We build feeding, clamping and gate stations for a large appliance manufacturer, which reopens our prices every year. We need a double-acting miniature pneumatic cylinder to ISO 6432, 16 mm bore and 50 mm stroke, for use across those stations.

1. Volume is 50,000 a year. This is a low-priced item, and its cost must stand up to the yearly talks. A failed cylinder is swapped whole; we stock no seal kits.
2. Stroke is 50 mm, +1/0. Working pressure is 0.15 to 1.0 MPa, proof pressure 1.5 MPa.
3. At 0.6 MPa it must lift 6 kg along the rod. Top speed is 800 mm/s, not with the full load.
4. It must stop itself at both ends with up to 0.15 J in rod and load. Our machine guides the load, so the rod takes no side load. Our valves throttle the exhaust.
5. It mounts by an M16x1.5 thread at either end, through 3 mm plate, with one mounting nut supplied. It must also hang by its rear in our fork: 12 mm between the ears, 6 mm pin, ears rounded to just under 9 mm about the pin, floor 20 mm behind it, swing 20 degrees each way.
6. With the rod in, the root of the rod thread is 132 mm from the pin and 22 mm from the front mounting face. The rod thread is M6x1, 16 mm long, with a nut.
7. Two M5 ports face the same side. Our fittings have 8 mm seats and studs up to 5 mm long.
8. Nothing may stand outside a 28 mm circle about the axis, fittings excepted. Mass is under 130 g.
9. It works at -20 to 70 °C, indoors, in dust and condensation, on air filtered to 40 microns without oil.
10. End positions are sensed on our machine, not on the cylinder.
11. The rod thread must arrive undamaged.

# The design

**What the air and the stops ask**

A 16 mm bore has 201 mm² behind the piston. A 6 mm rod leaves 173 mm² in front. At 0.6 MPa that gives 121 N out and 104 N in. Lifting 6 kg takes 59 N, so either direction serves, even if friction takes an estimated 13 N.

The stroke's end is the harder case. With 0.15 J, the cylinder can stop 0.43 kg at 800 mm/s, or 6 kg at 220 mm/s. Whatever absorbs this also bears the 201 N that the air gives at 1.0 MPa. The resulting blow sizes the end joints, not the 302 N of proof pressure on each cap.

**Fitting the stroke between fixed faces**

The pin sits 4 mm behind the rear shoulder. That leaves 132 - 22 - 4 = 106 mm between the shoulders. I divide it into a 13 mm front cap, an 82 mm barrel and an 11 mm rear cap. Inside the barrel, two 7 mm spigots, two 2 mm pad heads and a 13.5 mm piston leave 50.5 mm of travel, the middle of the permitted band. Barrel, spigots, pads and piston together vary by 0.45 mm either way, so the stroke stays between 50.05 and 50.95 mm before the air presses on the pads.

A longer piston would guide better but take its length from the stroke. At full stroke the middles of the piston's wear ring and the rod bush are 36 mm apart, while the rod tip is 84 mm beyond the bush's middle. Each newton of side load there puts about 2.4 N on the wear ring. The machine's own guide is therefore essential.

**Closing a thin tube**

The barrel is stainless steel 304 tube, 17.2 mm outside with a 0.6 mm wall. Hoop stress at proof is 1.5 x 16 / (2 x 0.6) = 20 MPa.

Screwed caps lose: a thread of 1 mm pitch is about 0.6 mm deep, the whole wall, and the caps would stop at any angle, so the ports would not line up. Four M3 tie rods would fit the 28 mm circle, but add rods, nuts and tightening to a cheap product. Since nobody repairs these cylinders, I roll the tube's ends into tapered grooves in the caps. The ports are lined up first. A hard-anodised aluminium tube would crack its coating in the rolling.

Each rolled band is 2.5 mm long and sinks 0.8 mm at the tube's end. A 14 x 1 O-ring further along each spigot makes the seal. The price of this joint is that the cylinder can't be reopened.

**Stopping without metal contact**

Adjustable air cushions would take more energy, but need extra seals, needles and drilling. A TPU pad in each cap is enough here. It is 15 mm outside, 10 mm inside and 3.5 mm high, with 1.5 mm of that in a recess.

With a modulus of 30 MPa, its stiffness is 30 x 98 / 3.5 = 840 N/mm. The energy and the air together compress it 0.9 mm with 740 N. Of this, 540 N passes through the rod. If the TPU is half as stiff at 70 °C, it gives 1.45 mm of its 2 mm head.

A piston lying on a plain pad would show the air only the pad's 10 mm opening, 39% of its area at the rear. Four notches, 0.6 mm deep, let air through to the rim of the face as well, which matters at 0.15 MPa.

**Caps that are also mounts**

Both caps are aluminium 6061-T6, turned from bar and clear anodised. Steel would threaten the mass limit. Die castings could leak through pores, and would still need their threads, seal grooves and seats machined. Turning the spigot and the bush seat in one chucking keeps rod and barrel in line.

The bodies are 22 mm across, with M16x1.5 nose and tail, each 17 mm long. The nose's 1.5 mm plain collar centres the 3 mm plate. The port flat lies 10 mm above the axis and is 9.2 mm wide, room for the 8 mm fitting seat. The rear port's thread is 7 mm deep; the front one breaks into the bore round the rod after about 5.7 mm. Both take the 5 mm studs.

The tail has flats 11.8 mm apart for the fork, running 5 mm into the cap body to clear its ears. The 6 mm eye crosses square to the ports, so the rear port stays off these flats. The pin runs directly in anodised aluminium: 540 N on 6 x 11.4 mm is about 8 MPa. A bush would wear longer, but adds a piece. The flats also remove nearly half the tail thread's circumference.

**Rod, piston and their joint**

The rod is stainless steel 304, ground to 5.97 mm. Plated carbon steel would be exposed at its cut threads. Even treated as a 6 mm rod over 200 mm between pins, it buckles only near 3,000 N.

The turned aluminium piston sits against a 60 degree cone on the rod, held by an M5 nut. At 2.2 N·m the nut clamps with about 2.2 / (0.2 x 0.005) = 2,200 N. That is 155 MPa in the stud, and 263 MPa on the cone's 8.4 mm² before friction takes its share. The blow at the end of the in-stroke can raise that to 2,740 / 8.4 = 326 MPa, past the 275 MPa or so at which 6061-T6 yields. I estimate that once the seat has bedded in, 850 N of clamp is left at -20 °C, more than the rod's 540 N blow. A tightening and impact test must prove it; if it is too little, the piston needs a harder alloy. Thread locker fills the seat behind the cone.

A split acetal ring keeps the piston off the bore. No magnet is fitted, since the machine senses position.

**Air paths and bought parts**

The rear port meets a 5 mm axial hole that opens into the piston nut's 10 mm recess. The front port opens into an 8.5 mm bore round the rod. Its 29 mm² annulus is twice the area of the port's 4.2 mm drilling. There is no wiring.

I buy the O-rings, piston seal, wiping rod seal, M5 and M6 nuts, and a 6 x 8 x 10 wrapped bush lined with bronze and PTFE. The grease put in at assembly has to last for life, as the air brings no oil; that is to be tested.

**Assembly in one direction of no return**

The front cap first takes its bush, rod seal, pad and O-ring. The greased rod enters from the nose, stud first: M5 clears the seal's lips, and the cone opens them. The M6 thread and the spanner flats never pass through.

The piston, with its rings, is fitted next and its nut tightened while the flats hold the rod. The barrel's 16.8 mm mouths admit the 16.7 mm piston seal. The rear cap follows, the port flats are lined up, and both ends are rolled. After leak and stroke tests come the mounting nut, the rod nut and a soft thread protector. Service means replacing the cylinder.

**Check against the brief**

- Volume and price: the processes suit 50,000 a year; not costed, which has to be done before release.
- Stroke: met between unloaded pads, 50.05 to 50.95 mm. Missed at the top of the band under full pressure: at 1.0 MPa the two pads give about 0.45 mm between them, so the longest stroke could reach 51.4 mm, or 51.8 mm if heat halves their stiffness. Question to the buyer, to be answered before release: can your stations accept 51.8 mm there? If not, closer length limits and stiffer pads have to be worked out first, at a higher price and with a harder blow.
- Pressure: met by the barrel's wall, 20 MPa at proof against a yield of about 205 MPa. Leakage at 1.5 MPa and smooth running at 0.15 MPa are to be tested.
- Lifting 6 kg: met, 104 N in the weaker direction against 59 N. Speed of 800 mm/s is to be tested.
- Stopping 0.15 J: to be tested. This is high for fixed pads in this bore. The pad's sum also leaves out the barrel and the piston nut, which hem in the bulging TPU, stiffen it and raise the blow. So does cold: were the TPU twice as stiff at -20 °C, the pad would bear about 940 N. Its real stiffness there has to go into the sum before the joints are released. I estimate that the rolled joint holds 1,900 N against 740 N; a pull test must confirm it.
- Mounting: met for the nose and the fork. The tail sweeps 14.8 mm behind the pin, inside the fork's 20 mm. With a plate on the tail, the nut has little more than 2 turns of full thread, cut to about half by the flats, so its tightening is to be tested. Nothing keys the caps to the barrel, so the front cap must not be turned when its nut is tightened. The torque at which the rolled joint slips is still to be found; if the nut needs more, the cap must get spanner flats.
- Rod position and thread: met with the rear pad unloaded, 132 mm, 22 mm and M6x1 by 16 mm, with its nut.
- Ports: met, both on one side, with 9.2 mm of flat for the 8 mm seats and at least 5.7 mm of thread for the 5 mm studs.
- Envelope: met, 25 mm across the mounting nut's corners against 28 mm.
- Mass: estimated at 105 g against 130 g; to be weighed.
- Temperature and surroundings: stainless, anodised and plated surfaces suit them. Seals, also in dust and on air filtered to 40 microns, and the piston joint's clamp at -20 °C, are to be tested.
- Sensing: met, none is built in.
- Thread protection: met by the protector, which with the rod nut covers all 16 mm.

The model below doesn't yet have the closer length limits and stiffer pads needed if the buyer can't accept the longer stroke.

design.py (build123d, millimetres) builds the pieces and their assembly, and ends with product, the parts list, where each made piece names the folder of its shop programs. Its other words: bodies: what moves as one, the first standing still; joins: how the copies of a body hold; joints: a tree, each at 0 in the pose drawn; flexible: thin and springy; stops: copies that meet at the end of a range; order: each copy with the way it comes from, and how far; show: about six seconds of the product at work; stands: false if it is held, hung or bolted down; mounted: what a wall, door or bench holds; set: formed after fitting; part_of: the larger machine; yearly: how many are made in a year; spec: the ratings, loads, sizes and flows of such a product; drives: what moves each axis; tools: tool points with their payload; tolerances: datums, sizes and fits that matter, by piece.

FILE: design.py
"""Double-acting mini air cylinder to ISO 6432: bore 16, stroke 50, pivot tail, fixed impact pads, no magnet."""
import math

from build123d import *


# Ratings
BORE = 16
STROKE = 50
TRAVEL = STROKE + 0.5  # pad to pad: the middle of the stroke's band, +1/0
RATED_BAR, MOST_BAR, PROOF_BAR = 6, 10, 15
TOP_SPEED = 800  # mm/s
PAYLOAD = 6  # kg that the air lifts at the rated pressure
IMPACT_ENERGY = 0.15  # J of rod and load at a stroke's end, at most: 0.43 kg of load at 800 mm/s, 6 kg at 220 mm/s

# Barrel: drawn tube, its ends rolled down into the caps' grooves
BARREL_D, BARREL_L = 17.2, 82
BARREL_WALL = (BARREL_D - BORE) / 2
BAND_L, BAND_SINK = 2.5, 0.8  # rolled band, and how far it sinks at the tube's end
STEP_L, STEP_SINK = 0.4, 0.35  # the roller's edge, where the band begins
BARREL_MOUTH = 16.8  # lead-in, held within 0.05 before rolling: wider than the piston seal and the O-rings
BARREL_END_D = (BARREL_D + BARREL_MOUTH) / 2 - 2 * BAND_SINK  # where the rolled end bears on the seat ring
LEAD_ANGLE = 20  # of the lead-ins in barrel and caps

# Both caps
CAP_D = 22
FRONT_L, REAR_L = 13, 11  # shoulder to the barrel's end
SEAT_D, SEAT_L = BARREL_D, 0.7  # ring that the barrel ends on
EDGE = 0.2  # edge break
BOSS_D, BOSS_PITCH, BOSS_L = 16, 1.5, 17  # nose and tail: ISO 6432 BE, M16x1.5
BOSS_CHAMFER = 1
NOSE_COLLAR = 1.5  # plain, where the nose thread runs out; centres a foot or flange
TAIL_COLLAR = 1.9
RELIEF_D, RELIEF_L = 13.7, 1.2  # the tail's thread relief, with a 45 degree ramp beyond
SPIGOT_D, SPIGOT_L = 15.97, 7  # the middle of 16 f8
SPIGOT_LEAD = 0.6
ORING_ID, ORING_CORD = 14, 1
ORING_GROOVE_D, ORING_GROOVE_W, ORING_GROOVE_AT = 14.5, 1.5, 3.3  # from the barrel's end
FLAT_AT = 10  # port flat above the axis
PORT_D, PORT_PITCH, PORT_CORE = 5, 0.8, 4.2  # ISO 6432 EE, M5x0.8
PORT_DEPTH = 7  # a fitting's stud of 4 or 5 stays in full thread
PORT_MOUTH = 5.2
FRONT_PORT, REAR_PORT = 7.5, 5.8  # from each shoulder
DRILL_POINT = 118

# Rear cap
TAIL_W = 11.8  # ISO 6432 EW, the middle of 12 d13
PIVOT_D, PIVOT_AT = 6, 4  # ISO 6432 CD, 6 H8; behind the shoulder
PIVOT_CLEAR = 9  # ISO 6432 L: pivot to the end of the flats
NUT_ROOM_D, NUT_ROOM_DEPTH = 10, 6  # takes the piston nut
AIRWAY_D, AIRWAY_DEPTH = 5, 15  # from the spigot's face to the port

# Front cap, from the nose mouth inward
MOUTH_D, MOUTH_L = 8.4, 2  # keeps the wiping lip behind the rod's flats
SEAL_GROOVE_D, SEAL_GROOVE_L = 10, 3.8
WEB_D, WEB_L = 7, 2  # between seal and bush
BUSH_BORE, BUSH_D, BUSH_L = 6, 8, 10  # ISO 3547 wrapped bush in an H7 seat
BUSH_LEAD, BUSH_JOINT = 0.6, 0.16
AIR_BORE_D = 8.5  # air passes round the rod
LEAD_IN = 0.3  # chamfer at the mouths of bores

# Impact pads
PAD_D, PAD_BORE, PAD_H = 15, 10, 3.5  # its head covers the spigot's face, so that metal never meets metal
PAD_FOOT_D, PAD_SEAT = 13, 1.5  # its foot stands in a recess
PAD_MODULUS = 30  # MPa, TPU of 90 Shore A
BEAD_D, BEAD_H = 13.6, 0.8  # snaps into an undercut
VENTS, VENT_W, VENT_DEPTH = 4, 2, 0.6  # let air reach the whole piston

# Rod, of cold-drawn bar
ROD_D = 5.97  # 6, less its running clearance in the bush
ROD_THREAD_D, ROD_PITCH, ROD_THREAD_L = 6, 1, 16  # ISO 6432 KK and AM, M6x1
ROD_OUT = 22  # ISO 6432 WF: front shoulder to the thread, retracted
ROD_RUN_OUT = 0.5  # of the thread; it lies in the countersink of the nut when that is run down
ROD_FLATS, ROD_FLATS_L = 5, 3.5  # for a 5 mm spanner
ROD_CHAMFER = 0.7
STUD_D, STUD_PITCH, STUD_THREAD_L = 5, 0.8, 7.5  # M5 for the piston nut; it runs out inside the piston, with no relief
STUD_OUT = 6  # beyond the piston
STUD_CHAMFER = 0.6
PISTON_SEAT_D = 4.97  # leaves room for thread locker
CONE_ANGLE = 30  # the rod's shoulder is a cone: it leads into seal and bush, and seats and seals in the piston
CONE_SLOPE = math.tan(math.radians(CONE_ANGLE))

# Piston
PISTON_D, PISTON_BORE = 15.5, 5
PISTON_L = BARREL_L - 2 * (SPIGOT_L + PAD_H - PAD_SEAT) - TRAVEL
CONE_MOUTH = 6.5  # countersink for the rod's shoulder
GUIDE_GROOVE_D, GUIDE_GROOVE_W, GUIDE_GROOVE_AT = 14, 4.3, 2  # from the rear face
PACKING_GROOVE_D, PACKING_GROOVE_W, PACKING_GROOVE_AT = 10, 2.5, 8.5
WEAR_D, WEAR_W, WEAR_GAP = 15.8, 4, 1  # split wear ring

# Seals, drawn free: their lips stand into what they seal. The supplier's own sections differ in detail
PACKING_D, PACKING_W, PACKING_WAIST = 16.7, 2.3, 1.3
ROD_SEAL_L, ROD_SEAL_LIP = 3.6, 0.25

# Nuts and protector
NOSE_NUT_AF, NOSE_NUT_H = 22, 5
NOSE_NUT_CORNERS = 25  # across its blunt, cold-formed corners
NOSE_NUT_SINK = 16.6  # countersink of its thread
NUT_CHAMFER_ANGLE = 30
ROD_NUT_AF, ROD_NUT_H = 10, 5.2  # ISO 4032 M6
PISTON_NUT_AF, PISTON_NUT_H = 8, 4.7  # ISO 4032 M5
PROTECTOR_D, PROTECTOR_TIP_D, PROTECTOR_L, PROTECTOR_R = 9, 8.6, 13.2, 0.7
PROTECTOR_MOUTH, PROTECTOR_TOP = 6.3, 1.3
GRIP_D, GRIP_L = 5.6, 4.5  # the thread's crests bite into the end of its soft bore

# Stations along the axis, from the rear shoulder, with the rod retracted
BARREL_Z = REAR_L
SHOULDER_Z = REAR_L + BARREL_L + FRONT_L
NOSE_Z = SHOULDER_Z + BOSS_L
REAR_PAD_Z = BARREL_Z + SPIGOT_L - PAD_SEAT
FRONT_PAD_Z = BARREL_Z + BARREL_L - SPIGOT_L + PAD_SEAT
PISTON_Z = REAR_PAD_Z + PAD_H
ROD_Z = PISTON_Z - STUD_OUT
TIP_Z = SHOULDER_Z + ROD_OUT + ROD_THREAD_L
ROD_L = TIP_Z - ROD_Z
ROD_SHOULDER = STUD_OUT + PISTON_L - (CONE_MOUTH - ROD_D) / 2 / CONE_SLOPE  # from the rod's inner end to the cone's wide end
ROD_ROOT = ROD_L - ROD_THREAD_L  # and to the root of its thread: ISO 6432 XC, 82 + stroke from the pivot
ROD_NUT_Z = ROD_Z + ROD_ROOT - ROD_RUN_OUT
BUSH_DEPTH = MOUTH_L + SEAL_GROOVE_L + WEB_L  # from the nose mouth
PISTON_MIDDLE = PISTON_Z + PISTON_L / 2
ORING_AT = ORING_GROOVE_AT + ORING_GROOVE_W / 2

ROLL, NOSE_NUT_TURN, ROD_NUT_TURN = 24, 14, 12
AXIS_HEIGHT = NOSE_NUT_CORNERS / 2


def tan(degrees):
    return math.tan(math.radians(degrees))


def half_section(outline):
    """The sketch of a round piece, from the (radius, z) corners of its half section."""
    with BuildSketch(Plane.XZ) as section:
        with BuildLine():
            Polyline(*outline, close=True)
        make_face()
    return section.sketch


def ring_section(inner_d, outer_d, start, length):
    """The sketch of a groove or a plain ring."""
    return half_section([(inner_d / 2, start), (outer_d / 2, start), (outer_d / 2, start + length), (inner_d / 2, start + length)])


def band_outline(radius):
    """A face of the rolled band that is at this radius before rolling; z runs from the barrel's end."""
    return [(radius - BAND_SINK, 0), (radius - STEP_SINK, BAND_L - STEP_L), (radius, BAND_L)]


def nose_outline():
    """The threaded nose, from its end to the shoulder at z = 0."""
    r = BOSS_D / 2
    return [(r - BOSS_CHAMFER, -BOSS_L), (r, -BOSS_L + BOSS_CHAMFER), (r, 0)]


def tail_outline():
    """The tail is a nose with a thread relief behind its centring collar."""
    r, relief_end = BOSS_D / 2, -TAIL_COLLAR - RELIEF_L
    *end, root = nose_outline()
    return [*end, (r, relief_end - (BOSS_D - RELIEF_D) / 2), (RELIEF_D / 2, relief_end), (RELIEF_D / 2, -TAIL_COLLAR), (r - EDGE, -TAIL_COLLAR), (r, -TAIL_COLLAR + EDGE), root]


def body_outline(length):
    """A cap's body, from its shoulder to the seat ring."""
    r, face = CAP_D / 2, length - SEAT_L
    return [(r - EDGE, 0), (r, EDGE), (r, face - EDGE), (r - EDGE, face), (SEAT_D / 2, face), (SEAT_D / 2, length)]


def spigot_outline(length):
    """A cap's spigot, from the seat ring to its face: the groove for the rolled band, the land and the lead-in."""
    r, end = SPIGOT_D / 2, length + SPIGOT_L
    return [*((x, length + z) for x, z in band_outline(r)), (r, end - SPIGOT_LEAD), (r - SPIGOT_LEAD * tan(LEAD_ANGLE), end)]


def pad_recess_outline(end):
    """The undercut recess for an impact pad, from the spigot's face at z = end down to its floor."""
    r, floor = PAD_FOOT_D / 2, end - PAD_SEAT
    return [(r + LEAD_IN, end), (r, end - LEAD_IN), (r, floor + BEAD_H), (BEAD_D / 2, floor + BEAD_H), (BEAD_D / 2, floor)]


def cap_blank(length, boss, port_at):
    """What both caps share. Origin: the shoulder; the spigot points to +z, the port to +y."""
    end = length + SPIGOT_L
    with BuildPart() as cap:
        revolve(half_section([(0, -BOSS_L), *boss, *body_outline(length), *spigot_outline(length), (0, end)]), Axis.Z)
        revolve(ring_section(ORING_GROOVE_D, CAP_D, length + ORING_GROOVE_AT, ORING_GROOVE_W), Axis.Z, mode=Mode.SUBTRACT)
        revolve(half_section([(0, end), *pad_recess_outline(end), (0, end - PAD_SEAT)]), Axis.Z, mode=Mode.SUBTRACT)
        port_face = Plane((0, FLAT_AT, port_at), x_dir=(1, 0, 0), z_dir=(0, 1, 0))
        split(bisect_by=port_face, keep=Keep.BOTTOM)
        chamfer(cap.faces().filter_by(Axis.Y).sort_by(Axis.Y)[-1].edges().filter_by(Axis.X), EDGE)
        with Locations(port_face):
            CounterSinkHole(PORT_D / 2, PORT_MOUTH / 2, PORT_DEPTH, counter_sink_angle=90)
            Hole(PORT_CORE / 2, FLAT_AT)
    return cap.part


def mouth_outline():
    """The front cap's bore from the nose to the web, before the seal's groove is cut."""
    r, web = MOUTH_D / 2, -BOSS_L + MOUTH_L + SEAL_GROOVE_L
    return [(r + LEAD_IN, -BOSS_L), (r, -BOSS_L + LEAD_IN), (r, web), (WEB_D / 2, web)]


def bush_seat_outline():
    """The front cap's bore from the web to the pad's recess: shoulder, seat, lead-in and air bore."""
    floor, lead = -BOSS_L + BUSH_DEPTH, (AIR_BORE_D - BUSH_D) / 2 / tan(LEAD_ANGLE)
    return [(WEB_D / 2, floor), (BUSH_D / 2, floor), (BUSH_D / 2, floor + BUSH_L), (AIR_BORE_D / 2, floor + BUSH_L + lead), (AIR_BORE_D / 2, FRONT_L + SPIGOT_L - PAD_SEAT)]


def make_front_cap():
    with BuildPart() as cap:
        add(cap_blank(FRONT_L, nose_outline(), FRONT_PORT))
        revolve(half_section([(0, -BOSS_L), *mouth_outline(), *bush_seat_outline(), (0, FRONT_L + SPIGOT_L)]), Axis.Z, mode=Mode.SUBTRACT)
        revolve(ring_section(WEB_D, SEAL_GROOVE_D, -BOSS_L + MOUTH_L, SEAL_GROOVE_L), Axis.Z, mode=Mode.SUBTRACT)
    return cap.part


def make_rear_cap():
    end = REAR_L + SPIGOT_L
    floor, airway_end = end - NUT_ROOM_DEPTH, end - AIRWAY_DEPTH
    with BuildPart() as cap:
        add(cap_blank(REAR_L, tail_outline(), REAR_PORT))
        nut_room = [(NUT_ROOM_D / 2, end), (NUT_ROOM_D / 2, floor)]
        airway = [(AIRWAY_D / 2, floor), (AIRWAY_D / 2, airway_end), (0, airway_end - AIRWAY_D / 2 / tan(DRILL_POINT / 2))]
        revolve(half_section([(0, end), *nut_room, *airway]), Axis.Z, mode=Mode.SUBTRACT)
        with BuildSketch(Plane.XY.offset(PIVOT_CLEAR - PIVOT_AT)):  # the tail's flats
            Rectangle(2 * CAP_D, 2 * CAP_D)
            Rectangle(TAIL_W, 2 * CAP_D, mode=Mode.SUBTRACT)
        extrude(amount=-(BOSS_L + PIVOT_CLEAR), mode=Mode.SUBTRACT)
        with Locations(*(Plane((side * TAIL_W / 2, 0, -PIVOT_AT), z_dir=(side, 0, 0)) for side in (1, -1))):
            CounterSinkHole(PIVOT_D / 2, PIVOT_D / 2 + EDGE, TAIL_W, counter_sink_angle=90)
    return cap.part


def both_ends(outline):
    """An outline at the barrel's near end, and its mirror image at the far one."""
    return [*outline, *((r, BARREL_L - z) for r, z in reversed(outline))]


def barrel_lead_in():
    """The barrel's mouth before it is rolled."""
    return [(BARREL_MOUTH / 2, 0), (BORE / 2, (BARREL_MOUTH - BORE) / 2 / tan(LEAD_ANGLE))]


def make_barrel():
    _, *band = band_outline(BORE / 2)
    slope = (BAND_SINK - STEP_SINK) / (BAND_L - STEP_L)
    lead_in = [(r - BAND_SINK + slope * z, z) for r, z in barrel_lead_in()]
    with BuildPart() as barrel:
        revolve(half_section([*both_ends(band_outline(BARREL_D / 2)), *reversed(both_ends([*lead_in, *band]))]), Axis.Z)
    return barrel.part


def stud_outline():
    """The rod's inner end, from z = 0: M5 thread, piston seat and conical shoulder."""
    r, seat = STUD_D / 2, PISTON_SEAT_D / 2
    return [(r - STUD_CHAMFER, 0), (r, STUD_CHAMFER), (r, STUD_THREAD_L), (seat, STUD_THREAD_L),
            (seat, ROD_SHOULDER - (ROD_D / 2 - seat) / CONE_SLOPE), (ROD_D / 2, ROD_SHOULDER)]


def rod_end_outline():
    """The rod's M6 thread, from its root to the tip."""
    r = ROD_THREAD_D / 2
    return [(ROD_D / 2, ROD_ROOT), (r, ROD_ROOT), (r, ROD_L - ROD_CHAMFER), (r - ROD_CHAMFER, ROD_L)]


def make_piston_rod():
    with BuildPart() as rod:
        revolve(half_section([(0, 0), *stud_outline(), *rod_end_outline(), (0, ROD_L)]), Axis.Z)
        with BuildSketch(Plane.XY.offset(ROD_ROOT - ROD_RUN_OUT)):  # spanner flats
            Rectangle(2 * ROD_D, 2 * ROD_D)
            Rectangle(ROD_FLATS, 2 * ROD_D, mode=Mode.SUBTRACT)
        extrude(amount=-ROD_FLATS_L, mode=Mode.SUBTRACT)
    return rod.part


def make_piston():
    with BuildPart() as piston:
        Cylinder(PISTON_D / 2, PISTON_L, align=(Align.CENTER, Align.CENTER, Align.MIN))
        chamfer(piston.edges().filter_by(GeomType.CIRCLE), LEAD_IN)
        revolve(ring_section(GUIDE_GROOVE_D, BORE, GUIDE_GROOVE_AT, GUIDE_GROOVE_W), Axis.Z, mode=Mode.SUBTRACT)
        revolve(ring_section(PACKING_GROOVE_D, BORE, PACKING_GROOVE_AT, PACKING_GROOVE_W), Axis.Z, mode=Mode.SUBTRACT)
        with Locations(Plane((0, 0, 0), z_dir=(0, 0, -1))):
            CounterSinkHole(PISTON_BORE / 2, PISTON_BORE / 2 + LEAD_IN, counter_sink_angle=90)
        with Locations((0, 0, PISTON_L)):
            CounterSinkHole(PISTON_BORE / 2, CONE_MOUTH / 2, counter_sink_angle=2 * CONE_ANGLE)
    return piston.part


def make_wear_ring():
    with BuildPart() as ring:
        with BuildSketch():
            Circle(WEAR_D / 2)
            Circle(GUIDE_GROOVE_D / 2, mode=Mode.SUBTRACT)
            Rectangle(WEAR_GAP, WEAR_D, align=(Align.CENTER, Align.MIN), mode=Mode.SUBTRACT)
        extrude(amount=WEAR_W)
    return ring.part


def make_impact_pad():
    r, bead = PAD_FOOT_D / 2, BEAD_D / 2
    foot = [(r, 0), (bead, BEAD_H - LEAD_IN), (bead, BEAD_H), (r, BEAD_H), (r, PAD_SEAT)]
    with BuildPart() as pad:
        revolve(half_section([(PAD_BORE / 2, 0), *foot, (PAD_D / 2, PAD_SEAT), (PAD_D / 2, PAD_H), (PAD_BORE / 2, PAD_H)]), Axis.Z)
        with BuildSketch(Plane.XY.offset(PAD_H)):
            with PolarLocations((PAD_D + PAD_BORE) / 4, VENTS):
                Rectangle(PAD_D - PAD_BORE, VENT_W)
        extrude(amount=-VENT_DEPTH, mode=Mode.SUBTRACT)
    return pad.part


def hexagon_nut(across_flats, height, thread_d):
    r = across_flats / 2
    corner = across_flats / math.sqrt(3)
    drop = (corner - r) * tan(NUT_CHAMFER_ANGLE)
    with BuildPart() as nut:
        with BuildSketch():
            RegularPolygon(corner, 6)
            Circle(thread_d / 2, mode=Mode.SUBTRACT)
        extrude(amount=height)
        revolve(half_section([(0, 0), (r, 0), (2 * corner - r, 2 * drop), (2 * corner - r, height - 2 * drop), (r, height), (0, height)]), Axis.Z, mode=Mode.INTERSECT)
    return nut.part


def make_nose_nut():
    with BuildPart() as nut:
        add(hexagon_nut(NOSE_NUT_AF, NOSE_NUT_H, BOSS_D))
        Cylinder(NOSE_NUT_CORNERS / 2, NOSE_NUT_H, align=(Align.CENTER, Align.CENTER, Align.MIN), mode=Mode.INTERSECT)
        chamfer(nut.edges().filter_by(GeomType.CIRCLE).filter_by(lambda e: abs(e.radius - BOSS_D / 2) < 0.01), (NOSE_NUT_SINK - BOSS_D) / 2)
    return nut.part


def make_rod_nut():
    return hexagon_nut(ROD_NUT_AF, ROD_NUT_H, ROD_THREAD_D)


def make_piston_nut():
    return hexagon_nut(PISTON_NUT_AF, PISTON_NUT_H, STUD_D)


def make_thread_protector():
    r, depth = PROTECTOR_MOUTH / 2, PROTECTOR_L - PROTECTOR_TOP
    with BuildPart() as protector:
        Cone(PROTECTOR_D / 2, PROTECTOR_TIP_D / 2, PROTECTOR_L, align=(Align.CENTER, Align.CENTER, Align.MIN))
        fillet(protector.edges().sort_by(Axis.Z)[-1], PROTECTOR_R)
        revolve(half_section([(0, 0), (r + LEAD_IN, 0), (r, LEAD_IN), (GRIP_D / 2, depth - GRIP_L), (GRIP_D / 2, depth), (0, depth)]), Axis.Z, mode=Mode.SUBTRACT)
    return protector.part


def make_rod_bush():
    with BuildPart() as bush:
        Cylinder(BUSH_D / 2, BUSH_L, align=(Align.CENTER, Align.CENTER, Align.MIN))
        chamfer(bush.edges().filter_by(GeomType.CIRCLE), BUSH_LEAD, BUSH_LEAD * tan(LEAD_ANGLE), reference=bush.faces().filter_by(GeomType.CYLINDER)[0])
        Hole(BUSH_BORE / 2)
        chamfer(bush.edges().filter_by(GeomType.CIRCLE).filter_by(lambda e: abs(e.radius - BUSH_BORE / 2) < 0.01), EDGE)
        with Locations((0, BUSH_D / 2, 0)):
            Box(BUSH_JOINT, BUSH_D, 3 * BUSH_L, mode=Mode.SUBTRACT)
    return bush.part


def make_rod_seal():
    """A U-cup that opens to the air at z = 0, with a wiping lip beyond its heel."""
    r, big, h, lip = BUSH_BORE / 2, SEAL_GROOVE_D / 2, ROD_SEAL_L, ROD_SEAL_LIP
    w = big - r
    inner_lip = [(r + 0.5 * w, 0.45 * h), (r + 0.2 * w, 0), (r, 0), (r - lip, 0.15 * h), (r + 0.1 * w, 0.6 * h)]
    wiper = [(r + 0.1 * w, 0.9 * h), (r - lip / 2, 1.2 * h), (r + 0.15 * w, 1.2 * h), (r + 0.45 * w, h)]
    outer_lip = [(big - 0.05 * w, h), (big - 0.05 * w, 0.6 * h), (big + lip, 0.15 * h), (big, 0), (big - 0.2 * w, 0)]
    with BuildPart() as seal:
        revolve(half_section([*inner_lip, *wiper, *outer_lip]), Axis.Z)
    return seal.part


def make_piston_seal():
    """A two-way seal: a round bead on the bore, a round bead on the groove's floor, and a waist between."""
    r, big, bead = PACKING_GROOVE_D / 2, PACKING_D / 2, PACKING_W / 2
    middle = (r + big) / 2
    with BuildPart() as seal:
        with BuildSketch(Plane.XZ):
            with BuildLine():
                outer = ThreePointArc((big - bead, -bead), (big, 0), (big - bead, bead))
                inner = ThreePointArc((r + bead, bead), (r, 0), (r + bead, -bead))
                Polyline(outer @ 1, (middle, PACKING_WAIST / 2), inner @ 0)
                Polyline(inner @ 1, (middle, -PACKING_WAIST / 2), outer @ 0)
            make_face()
        revolve(axis=Axis.Z)
    return seal.part


def make_barrel_o_ring():
    with BuildPart() as ring:
        Torus((ORING_ID + ORING_CORD) / 2, ORING_CORD / 2)
    return ring.part


POSE = Pos(0, 0, AXIS_HEIGHT) * Rot(0, ROLL, 0) * Location(Plane((0, 0, 0), x_dir=(-1, 0, 0), z_dir=(0, 1, 0)))


def station(z, turn=0, reverse=False):
    """The place of a piece on the cylinder's axis, z from the rear shoulder; reversed, it looks toward the tail."""
    return POSE * Pos(0, 0, z) * Rot(0, 0, turn) * Rot(0, 180 * reverse, 0)


def point(z, toward_ports=0):
    return [round(v, 3) for v in (POSE * Pos(0, toward_ports, z)).position]


if __name__ == "__main__":
    pad, o_ring = make_impact_pad(), make_barrel_o_ring()
    assembly = Compound(children=[
        station(SHOULDER_Z, reverse=True) * make_front_cap(),  # Front cap-1
        station(0) * make_rear_cap(),  # Rear cap-1
        station(BARREL_Z) * make_barrel(),  # Barrel-1
        station(BARREL_Z + BARREL_L - ORING_AT) * o_ring,  # Barrel O-ring-1
        station(BARREL_Z + ORING_AT) * o_ring,  # Barrel O-ring-2
        station(FRONT_PAD_Z, reverse=True) * pad,  # Impact pad-1
        station(REAR_PAD_Z) * pad,  # Impact pad-2
        station(NOSE_Z - BUSH_DEPTH - BUSH_L, turn=90) * make_rod_bush(),  # Rod bush-1
        station(NOSE_Z - MOUTH_L - ROD_SEAL_L) * make_rod_seal(),  # Rod seal-1
        station(SHOULDER_Z + NOSE_COLLAR, turn=NOSE_NUT_TURN) * make_nose_nut(),  # Nose nut-1
        station(ROD_Z) * make_piston_rod(),  # Piston rod-1
        station(PISTON_Z) * make_piston(),  # Piston-1
        station(PISTON_Z + PACKING_GROOVE_AT + PACKING_GROOVE_W / 2) * make_piston_seal(),  # Piston seal-1
        station(PISTON_Z + GUIDE_GROOVE_AT + (GUIDE_GROOVE_W - WEAR_W) / 2) * make_wear_ring(),  # Wear ring-1
        station(PISTON_Z - PISTON_NUT_H) * make_piston_nut(),  # Piston nut-1
        station(ROD_NUT_Z, turn=ROD_NUT_TURN) * make_rod_nut(),  # Rod nut-1
        station(ROD_NUT_Z + ROD_NUT_H) * make_thread_protector(),  # Thread protector-1
    ])

FORWARD, BACKWARD = [0, 1, 0], [0, -1, 0]
PISTON_AREA = math.pi * BORE ** 2 / 4
PUSH_RATED, PUSH_MOST = (round(PISTON_AREA * bar / 10) for bar in (RATED_BAR, MOST_BAR))  # 121 N and 201 N; it pulls with 104 N and 173 N
PUSH_NET = 108  # N at the rated pressure, after friction

# The stroke's end, with the most energy and the most pressure: the pad gives 0.9 of its free 2 mm.
# The air acts on the piston itself, so that only the blow of the moving mass passes through the rod.
PAD_RATE = PAD_MODULUS * math.pi * (PAD_D ** 2 - PAD_BORE ** 2) / 4 / PAD_H  # 840 N/mm
ROD_BLOW = math.sqrt(PUSH_MOST ** 2 + 2 * PAD_RATE * IMPACT_ENERGY * 1000)  # 540 N
PAD_BLOW = round(PUSH_MOST + ROD_BLOW, -1)  # 740 N, on pad, cap and rolled joint


def thread(male, d, pitch, start, end):
    return {"male": male, "d": d, "pitch": pitch, "from": start, "to": end}


def cap_threads(plain, port_at):
    return [thread(True, BOSS_D, BOSS_PITCH, [0, 0, -BOSS_L], [0, 0, -plain]),
            thread(False, PORT_D, PORT_PITCH, [0, FLAT_AT, port_at], [0, FLAT_AT - PORT_DEPTH, port_at])]


def fit(d, z, size, **more):
    """A toleranced diameter of a round piece."""
    return {"at": [0, -d / 2, z], "size": size, **more}


def level(d, z, place):
    """A toleranced face, square to the axis."""
    return {"at": [0, -d / 2, z], "place": place}


def cap_tolerances(length, *features):
    """A cap is measured from its seat ring and spigot. The O-ring is squeezed 13 to 29% and fills 84% of its groove at most."""
    groove, end = length + ORING_GROOVE_AT, length + SPIGOT_L
    lands = (length + BAND_L + groove) / 2, (groove + ORING_GROOVE_W + end - SPIGOT_LEAD) / 2
    groove_wall = (ORING_GROOVE_D + SPIGOT_D) / 2
    return {"general": "ISO 2768-mK", "datums": [[0, -BARREL_END_D / 2, length], [0, -SPIGOT_D / 2, lands[1]]], "features": [
        *(fit(SPIGOT_D, z, "js8", ra=0.8) for z in lands),
        fit(ORING_GROOVE_D, length + ORING_AT, "h9", position=0.03, ra=0.8),
        level(groove_wall, groove, 0.05),
        level(groove_wall, groove + ORING_GROOVE_W, 0.05),
        fit(SEAT_D, length - SEAT_L / 2, "js10"),
        fit(PAD_FOOT_D, end - (PAD_SEAT - BEAD_H + LEAD_IN) / 2, "JS11"),
        fit(BEAD_D, end - PAD_SEAT + BEAD_H / 2, "JS11"),
        level((BEAD_D + PAD_D) / 2, end, 0.05),
        *features]}


product = {
    "name": "Double-acting mini pneumatic cylinder, ISO 6432, 16 x 50, pivot tail",
    "yearly": 50000,
    "pieces": {
        "Front cap": {"folder": "front_cap", "material": "aluminium 6061-T6", "finish": "clear anodised aluminium", "threads": cap_threads(NOSE_COLLAR, FRONT_PORT)},
        "Rear cap": {"folder": "rear_cap", "material": "aluminium 6061-T6", "finish": "clear anodised aluminium", "threads": cap_threads(TAIL_COLLAR + RELIEF_L, REAR_PORT)},
        "Barrel": {"folder": "barrel", "material": "stainless steel 304", "finish": "polished stainless steel", "set": True},  # its ends are rolled after fitting
        "Piston rod": {"folder": "piston_rod", "material": "stainless steel 304", "finish": "polished stainless steel",
                       "threads": [thread(True, STUD_D, STUD_PITCH, [0, 0, 0], [0, 0, STUD_THREAD_L]), thread(True, ROD_THREAD_D, ROD_PITCH, [0, 0, ROD_L], [0, 0, ROD_ROOT])]},
        "Piston": {"folder": "piston", "material": "aluminium 6061-T6", "finish": "aluminium"},
        "Wear ring": {"folder": "wear_ring", "material": "acetal (POM)", "finish": "white plastic", "flexible": True},
        "Impact pad": {"folder": "impact_pad", "material": "TPU", "finish": "#d9c27a plastic"},
        "Nose nut": {"folder": "nose_nut", "material": "cold-heading steel C10C", "finish": "zinc steel", "threads": [thread(False, BOSS_D, BOSS_PITCH, [0, 0, 0], [0, 0, NOSE_NUT_H])]},
        "Thread protector": {"folder": "thread_protector", "material": "TPE", "finish": "#14307a plastic"},
        "Rod nut": {"bought": "ISO4032 M6", "finish": "zinc steel"},
        "Piston nut": {"bought": "ISO4032 M5", "finish": "zinc steel"},
        "Barrel O-ring": {"bought": f"ORING {ORING_ID}x{ORING_CORD}", "material": "rubber NBR", "finish": "black rubber"},
        "Rod bush": {"bought": "wrapped composite bush 6 x 8 x 10", "material": "mild steel strip with sintered bronze and PTFE lining", "finish": "tin-plated steel", "grams": 1.65},
        "Rod seal": {"bought": "pneumatic rod seal with wiper lip 6 x 10 x 3.6, NBR, 16 bar", "material": "rubber NBR", "finish": "black rubber", "grams": 0.2},
        "Piston seal": {"bought": "pneumatic two-way piston seal 16 x 10 x 2.3, NBR, 16 bar", "material": "rubber NBR", "finish": "black rubber", "grams": 0.3},
    },
    "bodies": {
        "body": ["Front cap-1", "Rear cap-1", "Barrel-1", "Barrel O-ring-1", "Barrel O-ring-2", "Impact pad-1", "Impact pad-2", "Rod bush-1", "Rod seal-1", "Nose nut-1"],
        "piston rings": ["Piston seal-1", "Wear ring-1"],
        "rod": ["Piston rod-1", "Piston-1", "Piston nut-1", "Rod nut-1", "Thread protector-1"],
    },
    "joins": [
        ["Barrel-1", "Front cap-1", "crimp"],
        ["Barrel-1", "Rear cap-1", "crimp"],
        ["Rod bush-1", "Front cap-1", "press"],
        ["Impact pad-1", "Front cap-1", "snap"],
        ["Impact pad-2", "Rear cap-1", "snap"],
        ["Piston-1", "Piston rod-1", "glue"],  # the clamped cone closes the leak path, and thread locker with activator fills the seat behind it
        ["Piston nut-1", "Piston rod-1", "glue"],  # thread locker; at 2.2 N m it clamps with 2200 N, and bedded in at -20 C still with 850 N, more than the rod's blow
        ["Thread protector-1", "Piston rod-1", "press"],  # pushed on by hand, and pulled off before use
    ],
    # The cylinder also swings about the eye in its tail. Pin and bracket belong to the machine that takes it, so that axis is no joint here
    "joints": [
        {"name": "stroke", "type": "slide", "on": "body", "moves": "piston rings", "at": point(PISTON_MIDDLE), "axis": FORWARD, "range": [0, TRAVEL]},
        {"name": "rod spin", "type": "hinge", "on": "piston rings", "moves": "rod", "at": point(PISTON_MIDDLE), "axis": FORWARD},
    ],
    "stops": [
        {"joint": "stroke", "at": 0, "between": ["Piston-1", "Impact pad-2"]},
        {"joint": "stroke", "at": TRAVEL, "between": ["Piston-1", "Impact pad-1"]},
    ],
    # Supply: filtered air at 1.5 to 10 bar from the machine's 5/2 valve; the rear port extends, the front port retracts. It has no electrics.
    # The air drives the piston, for which its seal is named; rated and peak are the push before friction, and it pulls a seventh less
    "drives": [{"joint": "stroke", "by": ["Barrel-1", "Piston seal-1"], "rated": PUSH_RATED, "peak": PUSH_MOST, "speed": TOP_SPEED}],
    # Top speed and full payload don't go together: the machine's meter-out valves keep within the impact energy, or its own shock absorbers stop the load
    "tools": [{"on": "Piston rod-1", "at": point(TIP_Z), "payload_kg": PAYLOAD}],  # lifted or pushed along the rod; the machine's guide takes all side load
    "order": [
        {"put": ["Front cap-1"]},
        {"put": ["Rod bush-1"], "from": BACKWARD, "travel": 35},
        {"put": ["Rod seal-1"], "from": FORWARD, "travel": 8},  # folded to pass the mouth
        {"put": ["Impact pad-1"], "from": BACKWARD, "travel": 5},
        {"put": ["Barrel O-ring-1"], "from": BACKWARD, "travel": 8},
        {"put": ["Piston rod-1"], "from": FORWARD, "travel": 115},  # greased, stud first: M5 clears the lips, the cone opens them, and M6 and flats never reach them
        {"group": "piston", "steps": [
            {"put": ["Piston-1"]},
            {"put": ["Piston seal-1"], "from": FORWARD, "travel": 8},
            {"put": ["Wear ring-1"], "from": BACKWARD, "travel": 8},
        ]},
        {"put": ["@piston"], "from": BACKWARD, "travel": 25},
        {"put": ["Piston nut-1"], "from": BACKWARD, "travel": 10},  # the rod is held by its flats
        {"put": ["Barrel-1"], "from": BACKWARD, "travel": 85},  # greased; a split entry cone centres the piston seal in its mouth
        {"group": "tail", "steps": [
            {"put": ["Rear cap-1"]},
            {"put": ["Impact pad-2"], "from": FORWARD, "travel": 5},
            {"put": ["Barrel O-ring-2"], "from": FORWARD, "travel": 8},
        ]},
        {"put": ["@tail"], "from": BACKWARD, "travel": 12},  # only now, with the port flats in line, are both ends of the barrel rolled
        {"put": ["Nose nut-1"], "from": FORWARD, "travel": 40},
        {"put": ["Rod nut-1"], "from": FORWARD, "travel": 20},
        {"put": ["Thread protector-1"], "from": FORWARD, "travel": 15},
    ],
    "show": [
        {"move": {"stroke": TRAVEL}, "seconds": 1},
        {"move": {"stroke": 0}, "seconds": 1},
        {"move": {"stroke": TRAVEL}, "seconds": 1},
        {"move": {"rod spin": 180}, "seconds": 1},
        {"move": {"stroke": 0}, "seconds": 1},
        {"move": {"rod spin": 0}, "seconds": 1},
    ],
    # The lengths of barrel, spigots, pads and piston add up to 0.45 either way on the stroke
    "tolerances": {
        "Barrel": {"general": "ISO 2768-mK", "datums": [[0, -BARREL_END_D / 2, 0], [0, -BORE / 2, BARREL_L / 2]], "features": [
            fit(BORE, BARREL_L / 2, "H8", ra=0.4),
            level(BARREL_END_D, BARREL_L, 0.1)]},
        "Piston rod": {"general": "ISO 2768-mK", "datums": [[0, -ROD_D / 2, ROD_L / 2]], "features": [
            fit(ROD_D, ROD_L / 2, "h6", ra=0.2),
            fit(PISTON_SEAT_D, (STUD_THREAD_L + ROD_SHOULDER) / 2, "h8", position=0.03, ra=0.8)]},
        "Front cap": cap_tolerances(
            FRONT_L,
            fit(BUSH_D, -BOSS_L + BUSH_DEPTH + BUSH_L / 2, "H7", position=0.03, ra=0.8),
            fit(SEAL_GROOVE_D, -BOSS_L + MOUTH_L + SEAL_GROOVE_L / 2, "H9", position=0.05, ra=0.8)),
        "Rear cap": cap_tolerances(
            REAR_L,
            {"at": [0, PIVOT_D / 2, -PIVOT_AT], "size": "H8", "ra": 0.8},
            *({"at": [side * TAIL_W / 2, 0, -BOSS_L + PIVOT_AT], "place": 0.05} for side in (1, -1))),
        "Piston": {"general": "ISO 2768-mK", "datums": [[0, -PAD_FOOT_D / 2, 0], [0, -PISTON_BORE / 2, PISTON_L / 2]], "features": [
            fit(PISTON_BORE, PISTON_L / 2, "H8", ra=0.8),
            fit(PISTON_D, GUIDE_GROOVE_AT / 2, "js10"),
            fit(GUIDE_GROOVE_D, GUIDE_GROOVE_AT + GUIDE_GROOVE_W / 2, "h9", position=0.03),
            fit(PACKING_GROOVE_D, PACKING_GROOVE_AT + PACKING_GROOVE_W / 2, "h9", position=0.03, ra=0.8),
            level(PAD_FOOT_D, PISTON_L, 0.05)]},
        "Wear ring": {"general": "ISO 2768-mK", "features": [fit(WEAR_D, WEAR_W / 2, [-0.07, 0.07])]},  # closed on a plug of its groove's size
        "Impact pad": {"general": "ISO 2768-mK", "datums": [[0, -(PAD_FOOT_D + PAD_D) / 4, PAD_SEAT]], "features": [{"at": [PAD_FOOT_D / 2, VENT_W, PAD_H], "place": 0.1}]},
    },
    "stands": False,
    "mounted": ["Rear cap-1"],  # by its eye or its thread; the front cap's thread and nut may hold it instead
    "part_of": "pneumatic machine",
    "spec": {
        "grams": 105,
        "size": [TIP_Z + BOSS_L, None, None],  # tail to rod tip, retracted, without the protector
        "celsius": [-20, 70],
        "impact_joules": IMPACT_ENERGY,
        "mates": [["Front cap-1", "M16x1.5"], ["Rear cap-1", "M16x1.5"], ["Front cap-1", "M5"], ["Rear cap-1", "M5"], ["Piston rod-1", "M6"]],
        "work": [{"drive": "stroke", "by": "fluid", "out": "stroke", "travel": STROKE, "newtons": PUSH_NET, "rated": PUSH_RATED}],
        "loads": [{"in": "Barrel-1", "bar": PROOF_BAR}, {"on": "Piston rod-1", "newtons": PUSH_MOST, "way": BACKWARD, "at": point(TIP_Z)},
                  {"on": "Piston rod-1", "newtons": PAD_BLOW, "way": BACKWARD, "at": point(TIP_Z)},  # the end of the in-stroke
                  {"on": "Impact pad-1", "newtons": PAD_BLOW, "way": FORWARD, "at": point(FRONT_PAD_Z - PAD_H)}],  # and of the out-stroke
        "flows": [  # from each port to its face of the piston
            {"of": "air", "bar": MOST_BAR, "in": point(REAR_PORT, FLAT_AT - 1), "out": point(PISTON_Z - EDGE, (PAD_D + BORE) / 4), "bore": 2},
            {"of": "air", "bar": MOST_BAR, "in": point(SHOULDER_Z - FRONT_PORT, FLAT_AT - 1), "out": point(PISTON_Z + PISTON_L + 1, (ROD_D + BORE) / 4), "bore": 2},
        ],
    },
}
